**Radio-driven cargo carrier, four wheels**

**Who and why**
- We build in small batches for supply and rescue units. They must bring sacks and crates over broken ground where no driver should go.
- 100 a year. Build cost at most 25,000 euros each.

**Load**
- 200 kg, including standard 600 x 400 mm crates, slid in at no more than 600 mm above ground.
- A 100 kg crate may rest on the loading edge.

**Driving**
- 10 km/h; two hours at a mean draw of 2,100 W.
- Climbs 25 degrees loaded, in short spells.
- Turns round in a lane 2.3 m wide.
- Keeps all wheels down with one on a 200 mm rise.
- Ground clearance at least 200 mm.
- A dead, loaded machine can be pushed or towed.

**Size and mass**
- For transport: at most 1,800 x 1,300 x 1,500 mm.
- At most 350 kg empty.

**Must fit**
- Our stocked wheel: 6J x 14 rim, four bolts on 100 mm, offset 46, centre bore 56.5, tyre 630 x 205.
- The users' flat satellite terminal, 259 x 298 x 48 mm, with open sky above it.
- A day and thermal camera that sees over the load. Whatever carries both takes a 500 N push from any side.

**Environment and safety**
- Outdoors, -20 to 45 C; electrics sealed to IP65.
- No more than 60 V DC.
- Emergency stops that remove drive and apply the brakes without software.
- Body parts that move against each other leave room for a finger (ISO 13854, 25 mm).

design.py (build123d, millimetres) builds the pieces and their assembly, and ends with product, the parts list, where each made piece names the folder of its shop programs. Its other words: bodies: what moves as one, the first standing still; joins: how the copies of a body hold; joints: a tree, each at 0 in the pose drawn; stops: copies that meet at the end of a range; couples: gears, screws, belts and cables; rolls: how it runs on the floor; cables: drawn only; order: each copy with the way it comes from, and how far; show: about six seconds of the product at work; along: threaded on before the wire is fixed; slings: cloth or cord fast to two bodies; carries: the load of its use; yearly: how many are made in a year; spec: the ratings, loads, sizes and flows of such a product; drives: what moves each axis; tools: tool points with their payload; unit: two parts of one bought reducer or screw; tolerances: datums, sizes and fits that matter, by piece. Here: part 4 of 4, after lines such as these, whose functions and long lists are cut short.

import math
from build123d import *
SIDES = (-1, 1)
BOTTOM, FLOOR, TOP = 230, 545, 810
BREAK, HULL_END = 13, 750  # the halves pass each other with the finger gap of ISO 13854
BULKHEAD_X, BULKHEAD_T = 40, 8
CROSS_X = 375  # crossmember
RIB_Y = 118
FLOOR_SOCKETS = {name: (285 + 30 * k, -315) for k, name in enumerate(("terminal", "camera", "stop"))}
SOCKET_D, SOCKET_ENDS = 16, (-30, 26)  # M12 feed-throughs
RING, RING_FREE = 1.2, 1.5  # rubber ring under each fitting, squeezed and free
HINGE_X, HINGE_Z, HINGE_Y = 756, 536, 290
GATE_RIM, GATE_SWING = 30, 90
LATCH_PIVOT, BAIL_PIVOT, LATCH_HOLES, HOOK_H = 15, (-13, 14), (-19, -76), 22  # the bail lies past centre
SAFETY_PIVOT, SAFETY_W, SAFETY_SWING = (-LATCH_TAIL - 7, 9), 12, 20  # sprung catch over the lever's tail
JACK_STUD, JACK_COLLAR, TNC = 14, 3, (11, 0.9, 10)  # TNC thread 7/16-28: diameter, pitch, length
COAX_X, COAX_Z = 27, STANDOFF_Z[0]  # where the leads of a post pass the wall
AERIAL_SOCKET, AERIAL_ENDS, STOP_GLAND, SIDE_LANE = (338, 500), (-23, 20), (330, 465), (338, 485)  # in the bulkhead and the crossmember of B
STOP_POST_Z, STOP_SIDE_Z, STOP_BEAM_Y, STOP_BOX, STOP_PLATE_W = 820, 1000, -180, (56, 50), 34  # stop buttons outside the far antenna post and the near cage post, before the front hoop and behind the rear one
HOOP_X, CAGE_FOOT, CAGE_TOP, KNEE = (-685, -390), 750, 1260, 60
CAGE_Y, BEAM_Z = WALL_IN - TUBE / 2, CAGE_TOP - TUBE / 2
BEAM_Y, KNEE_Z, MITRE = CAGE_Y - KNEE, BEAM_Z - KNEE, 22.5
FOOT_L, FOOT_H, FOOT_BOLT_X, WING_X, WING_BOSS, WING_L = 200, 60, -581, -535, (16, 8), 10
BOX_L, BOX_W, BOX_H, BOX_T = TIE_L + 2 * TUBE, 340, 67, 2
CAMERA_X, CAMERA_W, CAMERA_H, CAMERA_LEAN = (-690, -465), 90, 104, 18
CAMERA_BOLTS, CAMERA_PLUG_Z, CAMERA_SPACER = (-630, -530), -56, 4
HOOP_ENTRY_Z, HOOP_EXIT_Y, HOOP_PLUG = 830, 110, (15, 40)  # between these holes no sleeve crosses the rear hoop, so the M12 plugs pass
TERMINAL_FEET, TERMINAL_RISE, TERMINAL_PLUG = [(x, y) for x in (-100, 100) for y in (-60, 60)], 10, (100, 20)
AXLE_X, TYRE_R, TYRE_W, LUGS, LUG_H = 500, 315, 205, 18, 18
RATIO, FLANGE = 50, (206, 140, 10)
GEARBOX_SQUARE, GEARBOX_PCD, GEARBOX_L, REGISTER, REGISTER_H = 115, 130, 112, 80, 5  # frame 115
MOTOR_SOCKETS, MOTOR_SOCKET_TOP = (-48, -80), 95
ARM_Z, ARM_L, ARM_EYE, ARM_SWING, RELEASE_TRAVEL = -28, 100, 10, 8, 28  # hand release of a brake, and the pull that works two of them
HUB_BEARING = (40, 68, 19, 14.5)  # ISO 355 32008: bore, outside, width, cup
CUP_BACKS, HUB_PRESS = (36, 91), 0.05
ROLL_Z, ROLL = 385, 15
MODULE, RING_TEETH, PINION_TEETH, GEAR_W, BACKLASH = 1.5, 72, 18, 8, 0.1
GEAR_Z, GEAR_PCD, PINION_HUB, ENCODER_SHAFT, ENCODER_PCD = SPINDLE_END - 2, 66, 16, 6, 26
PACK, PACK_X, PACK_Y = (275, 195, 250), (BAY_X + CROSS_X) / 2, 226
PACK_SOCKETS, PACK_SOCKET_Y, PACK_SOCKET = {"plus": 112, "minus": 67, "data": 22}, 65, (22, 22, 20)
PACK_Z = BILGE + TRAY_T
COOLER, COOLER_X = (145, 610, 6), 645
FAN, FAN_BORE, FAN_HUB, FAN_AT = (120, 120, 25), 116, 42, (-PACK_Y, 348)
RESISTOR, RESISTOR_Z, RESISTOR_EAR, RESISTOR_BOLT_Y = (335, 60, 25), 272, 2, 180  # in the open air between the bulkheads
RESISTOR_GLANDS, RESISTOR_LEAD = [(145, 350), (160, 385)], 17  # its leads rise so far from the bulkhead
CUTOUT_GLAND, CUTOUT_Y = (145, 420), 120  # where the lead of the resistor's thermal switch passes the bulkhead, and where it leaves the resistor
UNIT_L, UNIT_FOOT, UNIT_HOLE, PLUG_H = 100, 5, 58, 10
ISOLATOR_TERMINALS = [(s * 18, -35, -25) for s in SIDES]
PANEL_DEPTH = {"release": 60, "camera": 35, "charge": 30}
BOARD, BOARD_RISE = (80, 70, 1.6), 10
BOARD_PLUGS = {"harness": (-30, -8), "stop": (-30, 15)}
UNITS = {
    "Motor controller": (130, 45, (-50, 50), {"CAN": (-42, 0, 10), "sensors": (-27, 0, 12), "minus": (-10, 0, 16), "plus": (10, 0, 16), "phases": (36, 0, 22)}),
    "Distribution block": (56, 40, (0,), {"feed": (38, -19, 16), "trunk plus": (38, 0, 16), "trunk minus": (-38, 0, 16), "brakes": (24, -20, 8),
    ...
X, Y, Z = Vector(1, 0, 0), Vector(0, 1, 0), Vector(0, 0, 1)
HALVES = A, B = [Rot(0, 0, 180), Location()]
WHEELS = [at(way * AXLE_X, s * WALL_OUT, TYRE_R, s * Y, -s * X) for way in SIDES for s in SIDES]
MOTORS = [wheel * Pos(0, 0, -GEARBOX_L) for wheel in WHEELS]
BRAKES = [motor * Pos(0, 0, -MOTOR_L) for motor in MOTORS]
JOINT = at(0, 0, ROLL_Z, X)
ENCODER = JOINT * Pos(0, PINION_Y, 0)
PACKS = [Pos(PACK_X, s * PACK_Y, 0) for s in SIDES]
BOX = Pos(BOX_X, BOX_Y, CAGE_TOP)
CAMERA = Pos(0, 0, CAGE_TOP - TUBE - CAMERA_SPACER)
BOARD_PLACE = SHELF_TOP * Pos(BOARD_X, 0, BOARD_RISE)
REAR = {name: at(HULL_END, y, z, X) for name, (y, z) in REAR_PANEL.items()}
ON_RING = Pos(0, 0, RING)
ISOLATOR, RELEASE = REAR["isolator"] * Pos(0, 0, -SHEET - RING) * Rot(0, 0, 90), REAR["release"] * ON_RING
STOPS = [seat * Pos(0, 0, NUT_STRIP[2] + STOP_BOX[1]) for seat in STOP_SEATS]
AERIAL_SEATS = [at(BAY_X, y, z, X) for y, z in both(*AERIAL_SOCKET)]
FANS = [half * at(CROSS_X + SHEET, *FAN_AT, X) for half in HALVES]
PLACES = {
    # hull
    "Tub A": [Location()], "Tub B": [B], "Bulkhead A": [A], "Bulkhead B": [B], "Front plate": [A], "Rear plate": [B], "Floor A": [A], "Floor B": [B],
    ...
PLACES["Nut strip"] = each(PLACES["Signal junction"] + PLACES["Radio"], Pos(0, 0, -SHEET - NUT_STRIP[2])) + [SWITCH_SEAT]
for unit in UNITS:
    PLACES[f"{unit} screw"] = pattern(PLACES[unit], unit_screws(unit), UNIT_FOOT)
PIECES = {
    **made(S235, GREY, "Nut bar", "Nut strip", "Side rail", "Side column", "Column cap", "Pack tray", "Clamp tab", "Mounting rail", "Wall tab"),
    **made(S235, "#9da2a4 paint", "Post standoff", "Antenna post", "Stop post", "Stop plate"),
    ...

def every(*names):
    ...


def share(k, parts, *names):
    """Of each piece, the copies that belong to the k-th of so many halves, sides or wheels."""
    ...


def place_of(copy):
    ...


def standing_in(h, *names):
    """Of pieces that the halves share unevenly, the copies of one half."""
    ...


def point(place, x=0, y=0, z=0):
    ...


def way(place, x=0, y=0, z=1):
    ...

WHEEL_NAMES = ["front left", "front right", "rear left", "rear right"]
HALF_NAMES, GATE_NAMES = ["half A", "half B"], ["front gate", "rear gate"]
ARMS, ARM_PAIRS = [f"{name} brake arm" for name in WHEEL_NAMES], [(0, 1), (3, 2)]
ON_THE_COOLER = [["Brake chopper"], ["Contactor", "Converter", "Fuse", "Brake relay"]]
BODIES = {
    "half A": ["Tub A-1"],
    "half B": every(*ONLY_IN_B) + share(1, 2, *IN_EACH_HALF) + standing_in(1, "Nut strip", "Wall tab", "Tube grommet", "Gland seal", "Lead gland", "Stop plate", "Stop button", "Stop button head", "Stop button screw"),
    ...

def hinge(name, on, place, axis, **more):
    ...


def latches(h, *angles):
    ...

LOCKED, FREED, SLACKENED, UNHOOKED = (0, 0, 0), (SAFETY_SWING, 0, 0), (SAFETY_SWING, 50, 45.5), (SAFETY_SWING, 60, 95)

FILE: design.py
JOINTS = [
    # The roll joint is free: the ground moves it, and the wheels of each half hold it.
    {**hinge("body roll", "half A", point(JOINT), X, range=[-ROLL, ROLL], holds_by="load"), "moves": "half B"},
    hinge("encoder pinion", "half B", point(ENCODER, z=GEAR_Z), X),
    *[hinge(f"{name} {part}", HALF_NAMES[k // 2], point(WHEELS[k], z=z), -Y) for part, z in (("wheel", sum(CUP_BACKS) / 2), ("rotor", -GEARBOX_L)) for k, name in enumerate(WHEEL_NAMES)],
    hinge("front gate", "half A", (-HINGE_X, 0, HINGE_Z), Y, range=[0, GATE_SWING], holds_by="hand", after=latches(0, *UNHOOKED)),
    hinge("rear gate", "half B", (HINGE_X, 0, HINGE_Z), Y, range=[0, GATE_SWING], holds_by=["Latch bail-3", "Latch catch-3"], after=latches(1, *UNHOOKED)),
    # A hand works levers and bails; a shut latch holds itself, since its bail lies past centre under the buffer's push, and its safety catch lies over the lever
    *[hinge(f"lever {k + 1}", HALF_NAMES[k // 2], point(latch, z=LATCH_PIVOT), way(latch, 0, 1, 0), range=[0, 110], holds_by="hand", after={f"safety {k + 1}": SAFETY_SWING, f"bail {k + 1}": 120})
      for k, latch in enumerate(PLACES["Latch base"])],
    *[hinge(f"bail {k + 1}", f"lever {k + 1}", point(latch, BAIL_PIVOT[0], 0, BAIL_PIVOT[1]), way(latch, 0, -1, 0), slack=True, holds_by="hand") for k, latch in enumerate(PLACES["Latch base"])],
    *[hinge(f"safety {k + 1}", HALF_NAMES[k // 2], point(latch, SAFETY_PIVOT[0], 0, SAFETY_PIVOT[1]), way(latch, 0, -1, 0), range=[0, SAFETY_SWING], holds_by="hand") for k, latch in enumerate(PLACES["Latch base"])],
    {"name": "brake release", "type": "slide", "on": "half B", "moves": "brake release", "at": point(RELEASE), "axis": X, "range": [0, RELEASE_TRAVEL], "holds_by": every("Release handle", "Release guide")},
    *[hinge(name, HALF_NAMES[k // 2], point(BRAKES[k], z=ARM_Z), way(BRAKES[k], -1, 0, 0), range=[0, ARM_SWING]) for k, name in enumerate(ARMS)],
    *[hinge(f"fan {h + 1}", name, point(FANS[h], z=FAN[2] / 2), way(FANS[h])) for h, name in enumerate(HALF_NAMES)],
]

# ======== Joins. Welds are MIG fillets, and run tight all round the closed bays. The drive flanges, the gearbox faces, the roll joint's flanges
# and the towing eyes are bedded in liquid sealant, and thread lock seals the tapped holes through the hull.


def joined(how, ones, others):
    """Each of ones to its own one of others, which are as many or fewer."""
    return [[one, others[k * len(others) // len(ones)], how] for k, one in enumerate(ones)]


TUBS, BULKHEADS, BEAMS, RAILS = every("Tub A", "Tub B"), every("Bulkhead A", "Bulkhead B"), every("Front beam", "Rear beam"), every("Mounting rail")
CAGE_POSTS, MASTS, LEAD_GROMMETS, TUBE_GROMMETS = every("Cage post", "Side post", "Lead post"), every("Antenna post", "Stop post"), every("Lead grommet"), every("Tube grommet")
STAYS = every("Front stay", "Rear stay")
WELDS = [
    (BULKHEADS, TUBS), *[(every(name), TUBS) for name in ("Crossmember", "Rib", "End frame", "Deck frame", "Nut bar", "Stringer", "Sill strip", "Plate stud", "Wall eye", "Lashing staple")],
    (every("Nut bar"), every("Sill strip")), (every("Nut bar"), every("Stringer")), (every("Nut strip"), ["Crossmember-1"] + 3 * ["Crossmember-2"] + TUBS[1:]),
    *[(standing_in(h, "Wall tab"), [tub_copy]) for h, tub_copy in enumerate(TUBS)], (every("Lug gusset"), BULKHEADS), (every("Lug gusset"), every("Stop lug")),
    (every("Stringer"), every("Crossmember")), (every("Stringer"), every("End frame")),
    (every("Rib"), BULKHEADS), (every("Rib"), every("Crossmember")), (every("Stop lug"), BULKHEADS),
    (every("Deck frame"), BULKHEADS), (every("Deck frame"), every("End frame")), (every("Deck frame"), every("Crossmember")),
    (every("Side rail", "Side column") + RAILS, TUBS[:1]), (every("Side rail"), every("Side column")), (every("Column cap"), every("Side column")), (every("Guard plate"), every("Side rail")),
    (every("Post standoff", "Pack tray"), TUBS[1:]), (every("Post standoff"), MASTS), (every("Stop plate"), BEAMS + every("Side post", "Stop post")),
    (every("Clamp tab")[0::2], BULKHEADS[1:]), (every("Clamp tab")[1::2], ["Crossmember-2"]),
    (CAGE_POSTS, every("Cage knee")), (every("Cage knee"), BEAMS), (every("Cage foot"), CAGE_POSTS[:2]), (every("Box stop"), ["Cage tie-1"]),
    *[(every("Cage tie")[:2] + every("Centre tie"), [beam]) for beam in BEAMS], *[(every("Cage tie")[2:], posts) for posts in (CAGE_POSTS[:2], CAGE_POSTS[2:])],
    (every("Post sleeve"), CAGE_POSTS + every("Cage foot")), (every("Beam sleeve"), BEAMS + every("Centre tie")), (every("Wing boss"), every("Cage foot")),
    (every("Drive flange"), every("Bearing tube")),
]
PRESSED = [("Wheel seal", "Bearing tube"), ("Wheel bearing cup", "Bearing tube"), ("Hub cap", "Wheel hub"), ("Roll seal", "Roll housing"), ("Roll bearing cup", "Roll housing")]
JOINS = [
    *[join for ones, others in WELDS for join in joined("weld", ones, others)],
    *[join for one, other in PRESSED for join in joined("press", every(one), every(other))],
    *joined("glue", every("Clamp pad", "Tray trim", "Joint sleeve"), every("Pack clamp", "Pack tray", "Roll housing")),
    *joined("tie", STAYS, every("Wall eye")), *joined("tie", STAYS, every("Gate eye")),
    # Grommets are rubber, and are buttoned into their holes
    *joined("snap", LEAD_GROMMETS, ["Tub B-1", "Crossmember-2"]), *joined("snap", TUBE_GROMMETS, 2 * BEAMS + every("Side post", "Stop post") + MASTS),
    *joined("snap", every("Trunk grommet"), every("Crossmember")), *joined("snap", every("Hoop grommet"), every("Lead post", "Rear beam")), ["Edge trim-1", "Crossmember-2", "snap"],
]

# ======== Order of assembly

OUT = 900


def put(names, direction=Z, travel=OUT):
    return [{"put": names, "from": direction, "travel": travel}]


def fit(names, travel=OUT, sign=1):
    """Each copy comes along its own z axis."""
    steps = {}
    for copy in names:
        steps.setdefault(tuple(round(sign * v, 4) + 0 for v in way(place_of(copy))), []).append(copy)
    return [{"put": together, "from": direction, "travel": travel} for direction, together in steps.items()]


def lower(names, *path):
    return [{"put": names, "path": path}]


def group(name, *steps):
    return [{"group": name, "steps": [step for some in steps for step in some]}]


def first(*names):
    return [{"put": list(names)}]


def sideways(*names):
    """The near side's copies from the near side, the far side's from the far side."""
    return [step for name in names for k, s in enumerate(SIDES) for step in put(share(k, 2, name), s * Y)]


def weldment(h):
    own, end = lambda *names: share(h, 2, *names), SIDES[h] * X
    steps = first(TUBS[h]) + fit(own("Plate stud")) + put([BULKHEADS[h]]) + put(own("Crossmember")) + put(standing_in(h, "Nut strip", "Mounting rail")) + put(own("Rib")) + put(own("End frame"))
    steps += put(own("Sill strip")) + put(own("Nut bar")) + put(own("Stringer")) + put(own("Stop lug"), -end) + put(own("Lug gusset"), -end)
    bed = put(own("Deck frame")) + put(own("Wall eye", "Lashing staple")) + put(standing_in(h, "Wall tab"))
    if h == 0:
        return steps + bed + sideways("Side column", "Side rail") + put(every("Column cap")) + sideways("Guard plate")
    return steps + put(every("Pack tray")) + put(every("Clamp tab")) + bed + sideways("Post standoff") + put(MASTS[:1], -Y) + put(MASTS[1:], Y) + fit(standing_in(1, "Stop plate"))


def wheel_drive(k):
    own, out = lambda *names: share(k, 4, *names), way(WHEELS[k])
    cups, cones = own("Wheel bearing cup"), own("Wheel bearing cone")
    return [
        *group(f"hub unit {k + 1}", first(*own("Bearing tube")), put(own("Drive flange"), -out), put([cups[0], cones[0]], -out), put([cups[1], cones[1]], out), put(own("Wheel seal"), out),
               put(own("Wheel shaft"), out), put(own("Wheel ring nut"), -out)),
        *put([f"@hub unit {k + 1}"], out), *fit(own("Flange bolt")),
        *group(f"gear motor {k + 1}", first(*own("Gearbox case", "Gearbox output", "Gearbox input")), put(own("Motor stator", "Motor rotor", "Motor brake", "Brake arm", "Motor encoder"), -out), fit(own("Motor screw"))),
        *lower([f"@gear motor {k + 1}"], -55 * out, OUT * Z), *fit(own("Gearbox screw")),
        *fit(own("Wheel hub")), *fit(own("Hub washer")), *fit(own("Hub nut")), *fit(own("Split pin"), 150), *fit(own("Hub cap")),
    ]


def inside(names, lift=30):
    """Drawn out of its hole, and lifted from the hull."""
    return [step for copy in names for step in lower([copy], lift * way(place_of(copy)), OUT * Z)]


def glands(h):
    """Screwed into a bulkhead from inside the bay."""
    copies_here = standing_in(h, "Gland seal", "Lead gland", "Aerial socket")
    return [step for copy in copies_here for step in lower([copy], 60 * SIDES[h] * X, -0.1 * place_of(copy).position.Y * Y, OUT * Z)]


def running_gear(h):
    own = lambda *names: share(h, 2, *names)
    units, screws = [own("Motor controller" + part, "Distribution block" + part) + every(*[unit + part for unit in ON_THE_COOLER[h]]) for part in ("", " screw")]
    network = lower(every("Network switch"), 20 * Z, 40 * X, OUT * Z) + put(every("Network switch screw")) + inside(every("Edge trim"))
    return [
        *inside(own("Trunk grommet")), *lower(own("Fan frame", "Fan rotor"), 30 * way(FANS[h]), OUT * Z), *inside(own("Fan screw"), 40), *(network if h else []),
        *inside(standing_in(h, "Signal junction", "Radio")), *inside(standing_in(h, "Signal junction screw", "Radio screw")),
        *wheel_drive(2 * h), *wheel_drive(2 * h + 1),
        *put(own("Cooling plate")), *put(own("Plate washer")), *put(own("Plate nut")), *put(units), *put(screws),
    ]


def stop_button(h):
    return fit([TUBE_GROMMETS[:5], TUBE_GROMMETS[5:6]][h], 200) + fit(standing_in(h, "Stop button", "Stop button head"), 200) + fit(standing_in(h, "Stop button screw"), 200)


def closing(h):
    own, end = lambda *names: share(h, 2, *names), SIDES[h] * X
    return [
        *put(own("End gasket"), end), *put(own("End spacer", "Eye spacer"), end), *put([["Front plate-1", "@rear plate"][h]], end), *fit(own("End bolt")), *fit(own("Towing eye")),
        *[step for s, nut in zip(SIDES, own("Towing eye nut")) for step in lower([nut], -40 * end, -60 * s * SIDES[h] * Y, OUT * Z)],
        *lower(own("Floor gasket"), 10 * Z, OUT * end), *put(own("Floor spacer")), *lower([["@floor", "Floor B-1"][h]], 40 * Z, OUT * end), *fit(own("Floor screw")),
        *lower(own("Headboard"), 30 * end, OUT * Z), *inside(own("Headboard bolt"), 20), *fit(own("Gate buffer")),
        *group(GATE_NAMES[h], first(*own("Gate")), put(own("Hinge fixed leaf", "Hinge moving leaf"), way(PLACES["Gate"][h])), fit(own("Hinge rivet")), fit(own("Latch catch")), fit(own("Catch rivet")),
               put(own("Gate stiffener", "Rim tube"), way(PLACES["Gate"][h])), fit(own("Stiffener rivet", "Rim rivet")), fit(own("Gate handle")), fit(own("Handle screw")), fit(own("Gate eye")), fit(own("Gate eye plate")), fit(own("Gate eye nut"))),
        *put([f"@{GATE_NAMES[h]}"], end), *lower(own("Hinge screw"), 100 * end, -150 * Z, OUT * end),
        *[step for k in (2 * h, 2 * h + 1) for step in lower(share(k, 4, "Latch base", "Latch safety", "Latch lever", "Latch bail"), 4 * end, OUT * way(PLACES["Latch base"][k]))],
        *inside(own("Latch rivet")),
    ]


CUPS, CONES, PANEL_SEALS = every("Roll bearing cup"), every("Roll bearing cone"), every("Panel seal")

ORDER = [
    *group("half A", weldment(0), glands(0), running_gear(0),
           group("shelf", first("Electronics shelf-1"), fit(every("Board pillar", "Computer")), fit(every("Control board")), fit(every("Board screw", "Computer screw"))),
           put(every("Rubber mount")), put(["@shelf"]), put(every("Shelf screw")),
           fit(every("Brake resistor")), fit(every("Resistor bolt"))),
    *weldment(1), *[{"put": [trim], "in_place": "wound"} for trim in every("Tray trim")], *put(every("Top strip")), *fit(every("Strip rivet")),
    *[step for buffer in every("Stop buffer") for step in lower([buffer], 20 * way(place_of(buffer)), -OUT * X)],
    *fit(LEAD_GROMMETS, 40), *[step for grommet in TUBE_GROMMETS[6:] for step in lower([grommet], 12 * way(place_of(grommet)), -OUT * Z)],
    *glands(1), *stop_button(1),
    *group("roll unit", first("Roll housing-1"), put([CUPS[0], CONES[0]], -X), put(every("Roll seal"), -X), put(every("Joint sleeve"), -X), put(every("Roll spindle"), -X), put([CUPS[1], CONES[1]], X),
           put(every("Roll lock washer"), X), put(every("Roll ring nut"), X), fit(every("Ring gear")), fit(every("Ring gear screw")), fit(every("Encoder pillar"))),
    *put(["@roll unit"], -X), *inside(share(1, 2, "Roll bolt"), 230), *fit(every("Grease nipple")),
    *group("encoder", first("Encoder bracket-1"), fit(every("Roll encoder", "Roll encoder shaft")), fit(every("Encoder screw")), fit(every("Encoder pinion"), sign=-1), fit(every("Pinion set screw"))),
    *lower(["@encoder"], 30 * X, OUT * Z), *inside(every("Bracket screw")),
    *running_gear(1),
    *put(["@half A"], -X), *inside(share(0, 2, "Roll bolt"), 40),
    *[step for s, pack in zip(SIDES, every("Battery pack")) for step in lower([pack], 40 * Z, -6 * s * Y, OUT * Z)],
    *group("clamp 1", first("Pack clamp-1"), put(["Clamp pad-1"], -Z)), *group("clamp 2", first("Pack clamp-2"), put(["Clamp pad-2"], -Z)),
    *put(["@clamp 1"]), *put(["@clamp 2"]), *put(every("Clamp screw")),
    *group("rear plate", first("Rear plate-1"), fit(PANEL_SEALS[:-1]), fit(PANEL_SEALS[-1:], sign=-1),
           fit(every("Release guide", "Release handle", "Rear camera", "Charging socket", "Breather")), fit(every("Isolator"), sign=-1), fit(every("Panel nut")),
           fit(every("Isolator key")), fit(every("Isolator screw"))),
    *group("floor", first("Floor A-1"), fit(every("Socket seal")), fit(every("Floor socket")), fit(every("Socket nut"))),
    *closing(0), *closing(1), *[{"put": [stay], "in_place": "tied"} for stay in STAYS],
    *group("cage", first(BEAMS[0]), put(share(0, 2, "Cage knee"), -X), put(CAGE_POSTS[:2], -Z), put(every("Cage tie", "Centre tie", "Cage foot"), X), put([BEAMS[1]], X),
           put(share(1, 2, "Cage knee"), X), put(CAGE_POSTS[2:], X), put(every("Box stop"), -Y), fit(every("Post sleeve"), sign=-1), put(every("Beam sleeve")), fit(standing_in(0, "Stop plate")),
           sideways("Wing boss"), *[lower([screw], (WING_L + 0.5) * Z, s * OUT * Y) for s, screw in zip(SIDES, every("Wing screw"))], fit(every("Hoop grommet")), stop_button(0),
           put(every("Equipment box")), put(every("Box pillar")), fit(every("Box bolt"), 200),
           put(every("Camera spacer"), -Z), put(every("Camera", "Camera bezel", "Camera window"), -Z), fit(every("Camera bolt")),
           put(every("Satellite terminal")), fit(every("Terminal screw"), 200), put(every("Box lid")), put(every("Lid washer")), fit(every("Lid screw"))),
    *put(["@cage"]), *fit(every("Cage bolt"), 200), *fit(every("Cage washer")), *fit(every("Cage nut"), 30),
    *lower(every("Lead guard"), -70 * Y, OUT * Z), *[step for bolt in every("Guard bolt") for step in lower([bolt], 20 * way(place_of(bolt)), -100 * Y, -OUT * X)], *fit(every("Lashing eye")),
    *[step for k in range(2) for step in group(f"antenna base {k + 1}", first(*share(k, 2, "Antenna base")), fit(share(k, 2, "Antenna jack"))) + put([f"@antenna base {k + 1}"])],
    *fit(every("Antenna base screw"), 100), *fit(every("Antenna")),
    *[step for k in range(4) for step in put(share(k, 4, "Rim", "Tyre"), way(WHEELS[k]))], *fit(every("Wheel bolt")),
]

# ======== Cables. Those in the cage and the posts run in braided sleeving.
# Motor bus, 51.2 V from the two packs, 150 A lasting and 200 A peak, half of that on one pack: each pack's own 125 A fuse - 25 mm2 - 200 A fuse - isolator -
#   contactor (35 mm2) - block of B; pack minus - block of B; 125 A fuse and 25 mm2 each pole through the spindle to the block of A; 60 A fuse and 10 mm2
#   each pole to a controller, which draws 50 A at most. The isolator's leads let the rear plate be drawn off by 100 mm.
# Braking current that full or cold packs refuse: block of A - 10 mm2 - chopper - 6 mm2 through two glands - resistor, 49 A at 59 V. The packs' foils
#   warm them above 0 C; until they take charge, the speed downhill is held to what the resistor bears (3 km/h loaded on 15 degrees).
#   The resistor's thermal switch: 2 x 0.5 mm2 through a third gland - junction of A - first stop loop, so that it opens the contactor even if the chopper sticks on.
# 12 V, 15 A from the converter, which is fed through 10 A between isolator and contactor. One 10 A outlet feeds the junction of B (2.7 A: network switch with
#   radios and rear camera, roll encoder, fan, controllers' logic). The other, by its own 2 x 2.5 mm2 through the spindle, feeds the junction of A (5.9 A: board,
#   fan, controllers' logic, and on one 7.5 A outlet the computer with camera and satellite terminal, 4.3 A).
# Fans: each on its junction. They drive the air of the closed bays over motors and skin, so that at 2100 W a bay ends a charge 12 K over the outside air;
#   the controllers turn down by the sensors in windings and packs.
# Charging, 58 V 30 A: socket - 40 A fuse - pack plus, and socket - minus of block B (4 mm2).
# Each motor (52 A lasting, 97 A at 9 N m): its own controller (120 A peak), by a cable of 3 x 10 mm2 and a brake pair.
# Each motor's encoder, Hall and winding sensors: the same controller, by a screened cable.
# Brake rail, 51.2 V 2 A: 5 A fuse of block B - two contacts of the brake relay - junctions and signal trunk - each controller's brake output - brake.
#   The relay's third contact feeds the controllers' safe-torque-off inputs.
# Controllers, chopper, packs, roll encoder and computer: CAN to the control board, through the junctions and the signal trunk (12 cores).
# Ethernet: both radios and the rear camera to the network switch, and that by one lead through the spindle to the computer; camera and terminal each
#   by its own lead, through a floor socket.
# Stop: two loops run through all four buttons (the three of A, joined in the rear hoop's, by one lead to the board, that of B through the signal trunk). The first, in which the switches of the
#   brake release and the resistor also lie, feeds the contactor and precharge coils (0.6 A); the second feeds the brake relay (0.1 A). So a button takes torque and brake current
#   away by contacts alone, even while the rolling motors feed the bus. The board switches the coils' low sides, and reads both loops and the mirror contacts.

BEND, BOWDEN_BEND = 3.3, 6  # radius, in diameters
RED, BLUE, ORANGE, SIGNAL, DARK = "red rubber", "blue rubber", "orange rubber", "grey rubber", "black rubber"
LOW, SUPPLY, FEED, TAP, SENSOR, CHARGE, HIGH, TOPMOST = 328, 338, 365, 420, 440, 400, 490, 520  # heights at which the leads cross the bays
BAY_LANE, MOTOR_LANE, PLATE_LANE, TRUNK_PITCH, PACK_LANES = 438, 535, 565, 12.5, {"plus": 90, "minus": 70}
SPINDLE_LANES = {"network": (11, ROLL_Z + 6), "12 V": (-11, ROLL_Z - 6), "release": (-11, ROLL_Z + 6)}
# in the rear hoop: along x and toward the hoop's inside from the tubes' centre line, and over the middle of the hole where the lead enters
HOOP_LANES = {"camera": (0, 5, 2.5), "terminal": (0, -5, 2.5), "stop": (-11.5, 0, -5.5)}


def cable(d, finish, body, corners, bend=BEND):
    """Runs straight from corner to corner, and rounds each. body: a name, or a list with one for each corner."""
    corners = [Vector(corner) for corner in corners]
    bodies = body if isinstance(body, list) else [body] * len(corners)
    ways = [(b - a).normalized() for a, b in zip(corners, corners[1:])]
    through = [[bodies[0], corners[0], ways[0]]]
    for on, corner, a, b in zip(bodies[1:], corners[1:], ways, ways[1:]):
        half, r = math.radians(a.get_angle(b)) / 2, bend * d
        middle = corner + (b - a).normalized() * r * (1 / math.cos(half) - 1)
        through += [[on, corner - a * r * math.tan(half), a], [on, middle, (a + b).normalized()], [on, corner + b * r * math.tan(half), b]]
    return {"d": d, "finish": finish, "through": through + [[bodies[-1], corners[-1], ways[-1]]]}


def plug(unit, name, k=-1):
    _, height, _, plugs = UNITS[unit]
    return point(PLACES[unit][k], *plugs[name][:2], height + PLUG_H)


def rise(start, z):
    return [start, Vector(start.X, start.Y, z)]


def drop(z, end):
    return rise(end, z)[::-1]


def arch(start, z, end):
    return rise(start, z) + drop(z, end)


def to_junction(column, row, x, z=None, k=-1):
    """Down at x from the height z, and back into the socket."""
    end = plug("Signal junction", (column, row), k)
    return [(x, end.Y, z)] * bool(z) + [(x, end.Y, end.Z), end]


def from_pack(s, name, lane):
    start = point(PACKS[s > 0], PACK_SOCKETS[name], -s * (PACK_SOCKET_Y + PACK_SOCKET[1] / 2), PACK_Z + PACK[2] + PACK_SOCKET[2] / 2)
    return [start, Vector(start.X, s * lane, start.Z)]


def behind(name, across=0, up=0):
    return point(REAR[name] * ON_RING, across, up, -PANEL_DEPTH[name])


def inward(start, x):
    return [start, Vector(x, start.Y, start.Z)]


def arm_eye(k):
    """The side of a brake arm's eye that faces its motor."""
    return point(BRAKES[k], 0, ARM_L, ARM_Z + ARM_EYE / 2)


def drive_leads(s):
    """Of one wheel, in the frame of its half."""
    k = 2 + (s > 0)
    phases, sensors = [point(MOTORS[k], 0, MOTOR_SOCKET_TOP, z) for z in MOTOR_SOCKETS]
    controller = lambda name: plug("Motor controller", name, k)
    return [
        (15, ORANGE, arch(controller("phases"), HIGH, phases)), (7, SIGNAL, arch(controller("sensors"), SENSOR, sensors)),
        *[(7, colour, arch(plug("Distribution block", (pole, s)), SUPPLY, controller(pole))) for pole, colour in (("plus", RED), ("minus", BLUE))],
        (6, SIGNAL, [*rise(controller("CAN"), LOW), (PLATE_LANE, s * 160, LOW), *to_junction(3 * s, -1, PLATE_LANE)]),
    ]


def bay_leads():
    """What both halves have, in the frame of a half."""
    fan = point(FANS[1], FAN[0] / 2, -38, FAN[2] / 2)
    return drive_leads(-1) + drive_leads(1) + [(4, SIGNAL, [fan, fan + 20 * Y, (BAY_LANE - 8, -100, fan.Z), *to_junction(-1, 1, BAY_LANE - 8, fan.Z)])]


def side_leads(s):
    """Pack, radio and antenna on one side of B."""
    plus, minus, data = from_pack(s, "plus", PACK_LANES["plus"]), from_pack(s, "minus", PACK_LANES["minus"]), from_pack(s, "data", abs(plug("Signal junction", (2, 1)).Y))
    level, radio, aerial = plus[0].Z, plug("Radio", -s, s > 0), plug("Radio", s, s > 0)
    lane, port, (outer, inner) = BAY_LANE + 14, plug("Network switch", s), [point(AERIAL_SEATS[s > 0] * ON_RING, z=z) for z in AERIAL_ENDS]
    beside_pack = Vector(PACK_X, s * SIDE_LANE[0], SIDE_LANE[1] + 2.5)
    crossing = [(400, plus[1].Y, level), (470, plus[1].Y, TOPMOST)] if s < 0 else [(MOTOR_LANE, plus[1].Y, level)]
    return [
        (10, RED, [*plus, *crossing, *drop(crossing[-1][2], plug("Fuse", ("in", s)))]),
        (10, BLUE, [*minus, (AXLE_X, minus[1].Y, level), *drop(level, plug("Distribution block", ("pack", s)))]),
        (6, SIGNAL, [*data, *to_junction(2 * s, 1, BAY_LANE, level)]),
        (6, SIGNAL, [*inward(radio, lane), *[(lane, port.Y, radio.Z)] * (s < 0), *drop(FEED, port)]),
        (3, DARK, [*rise(point(PLACES["Antenna jack"][s > 0], z=-JACK_STUD), COAX_Z + 2.5), (COAX_X - 2, outer.Y, COAX_Z + 2.5), outer - 12 * X, outer]),
        (3, DARK, [inner, inner + 20 * X, *inward(beside_pack, BAY_LANE), *inward(aerial, BAY_LANE)[::-1]]),
    ]


def power_leads():
    block, contactor, fuse, converter, relay = [lambda name, unit=unit: plug(unit, name) for unit in ("Distribution block", "Contactor", "Fuse", "Converter", "Brake relay")]
    switched, live = [point(ISOLATOR, x, y - PLUG_H, z) for x, y, z in ISOLATOR_TERMINALS]
    charge = lambda across, end: [*inward(behind("charge", across), end.X), *drop(CHARGE, end)]
    return [
        *[(12, RED, [start, (start.X, end.Y - 60, start.Z), *drop(start.Z, end)]) for start, end in ((live, fuse("out")), (switched, contactor("in")))],
        (12, RED, arch(contactor("out"), FEED, block("feed"))),
        (4, RED, arch(contactor("tap"), TAP, converter("plus"))), (4, BLUE, arch(block(("small", -1)), SUPPLY, converter("minus"))),
        (4, RED, arch(block("brakes"), LOW - 12, relay("supply"))),
        (5, RED, charge(-4, fuse("charge"))), (5, BLUE, charge(4, block(("small", 1)))),
        *[(d, SIGNAL, [*rise(start, LOW), *to_junction(column, -1, MOTOR_LANE, LOW)]) for d, start, column in ((7, converter("12 V"), -2), (6, relay("harness"), -1), (5, contactor("coils"), 2))],
    ]


def signal_leads():
    """Stop button, release switch, rear camera, network switch and roll encoder of B."""
    encoder, camera, release, stop = point(PLACES["Roll encoder"][0], z=42), behind("camera"), behind("release", -3, -4.5), point(STOPS[3], z=-STOP_BOX[1])
    gland, beside_pack = Vector(COAX_X - 3, *STOP_GLAND), Vector(PACK_X, SIDE_LANE[0], SIDE_LANE[1] - 2.5)
    return [
        (5, DARK, [stop, *rise(stop - 18 * Y, COAX_Z - 2.5), *drop(COAX_Z - 2.5, gland), gland + 60 * X, *inward(beside_pack, BAY_LANE + 30), *to_junction(3, 1, BAY_LANE + 30, beside_pack.Z)]),
        (4, SIGNAL, [*inward(release, PLATE_LANE + 25), *to_junction(1, -1, MOTOR_LANE, release.Z)]),
        (6, SIGNAL, [*inward(camera, COOLER_X), (PLATE_LANE + 10, camera.Y, SENSOR + 12), *drop(SENSOR + 12, plug("Network switch", "camera"))]),
        (4, SIGNAL, [*rise(plug("Network switch", "supply"), LOW - 12), *to_junction(1, 1, BAY_LANE - 8, LOW - 12)]),
        (5, SIGNAL, [encoder, encoder + 40 * X, *to_junction(-3, 1, BAY_LANE, encoder.Z)]),
    ]


def chopper_leads():
    block, chopper = lambda name: plug("Distribution block", name, 0), lambda name: plug("Brake chopper", name)
    leads = [(7, RED, arch(block("feed"), TAP, chopper("plus"))), (7, BLUE, arch(block(("pack", 1)), FEED, chopper("minus"))),
             (5, SIGNAL, [*rise(chopper("CAN"), LOW), *to_junction(2, -1, -MOTOR_LANE, LOW, 0)])]
    for k, (y, z) in enumerate(RESISTOR_GLANDS):
        over, gland = 378 + 10 * k, point(A, BULKHEAD_X - RESISTOR_LEAD, y, z)
        corners = [*rise(chopper(("resistor", k)), over), *[point(A, x, 140, over) for x in (PLATE_LANE, CROSS_X - 20)], gland - 90 * X, *rise(gland, RESISTOR_Z + RESISTOR[1] / 2)]
        leads.append((5, ORANGE, corners))
    return leads


def cutout_lead():
    """From the resistor's thermal switch through bulkhead, rib and crossmember to the junction of A."""
    switch, gland = [point(A, BULKHEAD_X - RESISTOR_LEAD, *place) for place in ((CUTOUT_Y, RESISTOR_Z + RESISTOR[1] / 2), CUTOUT_GLAND)]
    between_ribs = inward(point(A, PACK_X, RIB_Y / 2, FEED), -CROSS_X - 20)
    return [(5, SIGNAL, [switch, gland, gland - 90 * X, *between_ribs, *to_junction(3, 1, -BAY_LANE, FEED, 0)])]


def trunk(d, finish, in_b, in_a=None, bend=BEND):
    """Straight through the spindle, in which it twists with the roll. Both lists of corners run from the spindle outward."""
    in_a = in_a or [point(A, *corner) for corner in in_b]
    return cable(d, finish, ["half A"] * len(in_a) + ["half B"] * len(in_b), in_a[::-1] + in_b, bend)


def release_cables():
    """In each half a sheath bears on one brake arm and its wire on the other, so that the handle draws the two together."""
    to_a, to_b, lane, (front, rear) = behind("release", -3, 4.5), behind("release", 5), SPINDLE_LANES["release"], [arm_eye(k) for k, _ in ARM_PAIRS]
    in_a = [(8 - BAY_LANE, *lane), (8 - BAY_LANE, front.Y - 40, front.Z), front - 40 * Y, front]
    sheaths = [trunk(5, DARK, [(BAY_LANE - 8, *lane), (PLATE_LANE + 10, lane[0], to_a.Z), *inward(to_a, PLATE_LANE + 10)[::-1]], in_a, BOWDEN_BEND),
               cable(5, DARK, "half B", [rear, (rear.X, to_b.Y, rear.Z), (PLATE_LANE, to_b.Y, rear.Z), *inward(to_b, COOLER_X)[::-1]], BOWDEN_BEND)]
    for sheath, (k, _) in zip(sheaths, ARM_PAIRS):
        sheath["through"][0][0], sheath["through"][-1][0] = ARMS[k], "brake release"
    return sheaths + [cable(2, "steel", [ARMS[k] for k in pair], [arm_eye(k) for k in pair]) for pair in ARM_PAIRS]


def computer_leads():
    board = {name: point(BOARD_PLACE, x, y, BOARD[2]) for name, (x, y) in BOARD_PLUGS.items()}
    under, over = [{name: point(A, *place, FLOOR + RING + z) for name, place in FLOOR_SOCKETS.items()} for z in SOCKET_ENDS]
    camera, lane = point(CAMERA, CAMERA_X[1] + HOOP_PLUG[1], 0, CAMERA_PLUG_Z), HOOP_X[1] + HOOP_LANES["stop"][0]
    front, stop, side = [point(button, z=-STOP_BOX[1]) for button in STOPS[:3]]
    terminal = point(BOX, *TERMINAL_PLUG, BOX_T + TERMINAL_RISE - HOOP_PLUG[1])

    def through_rib(start, z, column):
        return [*rise(start, z), *inward(Vector(start.X, RIB_Y / 2, z), -CROSS_X - 20), *to_junction(column, 1, -BAY_LANE - 6, z, 0)]

    def up_the_hoop(name, end_y):
        along, inset, above = HOOP_LANES[name]
        x, y, z, shift = HOOP_X[1] + along, CAGE_Y - inset, BEAM_Z - inset, inset * math.tan(math.radians(MITRE))
        return [over[name], over[name] + 25 * Z, *inward(Vector(over[name].X, y, HOOP_ENTRY_Z + above), x), (x, y, KNEE_Z - shift), (x, BEAM_Y - shift, z), (x, end_y, z)]

    return [
        (8, SIGNAL, through_rib(board["harness"], SUPPLY, -3)), (8, SIGNAL, through_rib(plug("Computer", "harness"), FEED, -2)),
        (5, DARK, arch(board["stop"], SENSOR, under["stop"])), *[(6, DARK, arch(plug("Computer", name), SENSOR, under[name])) for name in ("camera", "terminal")],
        # three leads share the grommet of the rear hoop's button: to the board, to the front button and to the side button
        (5, DARK, [*up_the_hoop("stop", stop.Y + 3.5), stop + 3.5 * Y]), (5, DARK, [front - 4.2 * Z, stop - 4.2 * Z]),
        (5, DARK, [side, side + 26 * Y, (lane, -CAGE_Y, KNEE_Z), (lane, -BEAM_Y, BEAM_Z), (lane, stop.Y - 3.5, BEAM_Z), stop - 3.5 * Y]),
        (6, DARK, [*up_the_hoop("terminal", HOOP_EXIT_Y - 4), (HOOP_X[1], HOOP_EXIT_Y - 4, terminal.Z - 36), *drop(terminal.Z - 36, terminal)]),
        (6, DARK, [*up_the_hoop("camera", HOOP_EXIT_Y + 3.5), (HOOP_X[1], HOOP_EXIT_Y + 3.5, camera.Z), *inward(camera, HOOP_X[1])[::-1]]),
    ]


CABLES = [
    *[cable(d, finish, name, [point(half, *corner) for corner in corners]) for name, half in zip(HALF_NAMES, HALVES) for d, finish, corners in bay_leads()],
    *[cable(d, finish, "half B", corners) for d, finish, corners in side_leads(-1) + side_leads(1) + power_leads() + signal_leads()],
    *[cable(d, finish, "half A", corners) for d, finish, corners in computer_leads() + chopper_leads() + cutout_lead()],
    trunk(10, RED, drop(ROLL_Z + TRUNK_PITCH, plug("Distribution block", "trunk plus"))), trunk(10, BLUE, drop(ROLL_Z, plug("Distribution block", "trunk minus"))),
    trunk(11, SIGNAL, to_junction(0, 1, BAY_LANE + 14, ROLL_Z - TRUNK_PITCH)),
    trunk(8, SIGNAL, [(PLATE_LANE, *SPINDLE_LANES["12 V"]), *drop(SPINDLE_LANES["12 V"][1], plug("Converter", "trunk"))], [(-AXLE_X, *SPINDLE_LANES["12 V"]), *to_junction(-2, -1, -AXLE_X, k=0)]),
    trunk(6, SIGNAL, *[[(end.X, *SPINDLE_LANES["network"]), *drop(SPINDLE_LANES["network"][1], end)] for end in (plug("Network switch", "trunk"), plug("Computer", "network"))]),
    *release_cables(),
]

product = {
    "name": "Four-wheeled cargo robot, unmanned ground vehicle",
    "yearly": 100,
    "pieces": PIECES,
    "bodies": BODIES,
    "joins": JOINS,
    "joints": JOINTS,
    "stops": [
        {"joint": "body roll", "at": -ROLL, "between": ["Stop buffer-1", "Stop lug-1"]}, {"joint": "body roll", "at": ROLL, "between": ["Stop buffer-2", "Stop lug-2"]},
        {"joint": "front gate", "at": GATE_SWING, "between": ["Gate-1", "Gate buffer-1"]}, {"joint": "rear gate", "at": 0, "between": ["Gate-2", "Gate buffer-3"]},
        *[{"joint": "brake release", "at": end, "between": every("Release handle", "Release guide")} for end in (0, RELEASE_TRAVEL)],
    ],
    "slings": [[stay, HALF_NAMES[k // 2], GATE_NAMES[k // 2]] for k, stay in enumerate(STAYS)],
    "couples": [
        {"follows": "encoder pinion", "drive": "body roll", "ratio": RING_TEETH / PINION_TEETH, "between": ["Encoder pinion-1", "Ring gear-1"]},
        *[{"follows": f"{name} rotor", "drive": f"{name} wheel", "ratio": RATIO, "between": share(k, 4, "Gearbox input", "Gearbox output"), "unit": True} for k, name in enumerate(WHEEL_NAMES)],
        *[{"follows": ARMS[k], "drive": "brake release", "ratio": ARM_SWING / RELEASE_TRAVEL, "cable": True} for k, _ in ARM_PAIRS],
        *[{"follows": ARMS[other], "drive": ARMS[k], "ratio": 1, "cable": True} for k, other in ARM_PAIRS],
    ],
    # 4.8 N m lasting and 9 N m peak, x 50 x 0.93; 4300 rpm / 50 gives 10 km/h. With rolling resistance, a loaded turn on the spot at friction 0.8 asks 400 N m,
    # and a loaded climb of 25 degrees 285 N m of the lower wheels.
    "drives": [{"joint": f"{name} wheel", "by": share(k, 4, "Motor stator", "Motor rotor"), "rated": 220, "peak": 415, "speed": 516, "brake": True} for k, name in enumerate(WHEEL_NAMES)],
    "rolls": {"along": -X, "wheels": [[f"{name} wheel", f"Tyre-{k + 1}"] for k, name in enumerate(WHEEL_NAMES)]},
    "tools": [{"on": floor_copy, "at": (s * HULL_END / 2, 0, FLOOR), "payload_kg": 100} for s, floor_copy in zip(SIDES, every("Floor A", "Floor B"))],
    "carries": [{"on": [floor_copy], "newtons": 1000} for floor_copy in every("Floor A", "Floor B")],
    "cables": CABLES,
    "order": ORDER,
    "show": [{"move": move, "seconds": seconds} for move, seconds in (
        *[(latches(0, *angles), 0.12) for angles in (FREED, SLACKENED, UNHOOKED)], ({"front gate": GATE_SWING}, 0.7), *[(latches(0, *angles), 0.12) for angles in (SLACKENED, FREED, LOCKED)],
        ({"roll": 700, "body roll": 8}, 1.1), ({"roll": 1400, "body roll": -8}, 1.3), ({"roll": 2100, "body roll": 0}, 1.1),
        *[(latches(1, *angles), 0.12) for angles in (FREED, SLACKENED, UNHOOKED)], ({"rear gate": GATE_SWING}, 0.8))],
    # The cones carry a turning load, and the ring nut must still shift the inner one.
    "tolerances": {"Wheel shaft": {"features": [{"at": [0, HUB_BEARING[0] / 2, sum(CUP_BACKS) / 2], "size": "js6", "ra": 0.4}]}},
    "spec": {"size": [1810, 1180, 1330], "grams": 350000, "volts": 51.2, "watts": 2100, "run_hours": 2, "ip": 65, "use": "vehicle, outdoor", "celsius": [-20, 45], "mates": [["Wheel hub-1", "PCD 100"]]},
}
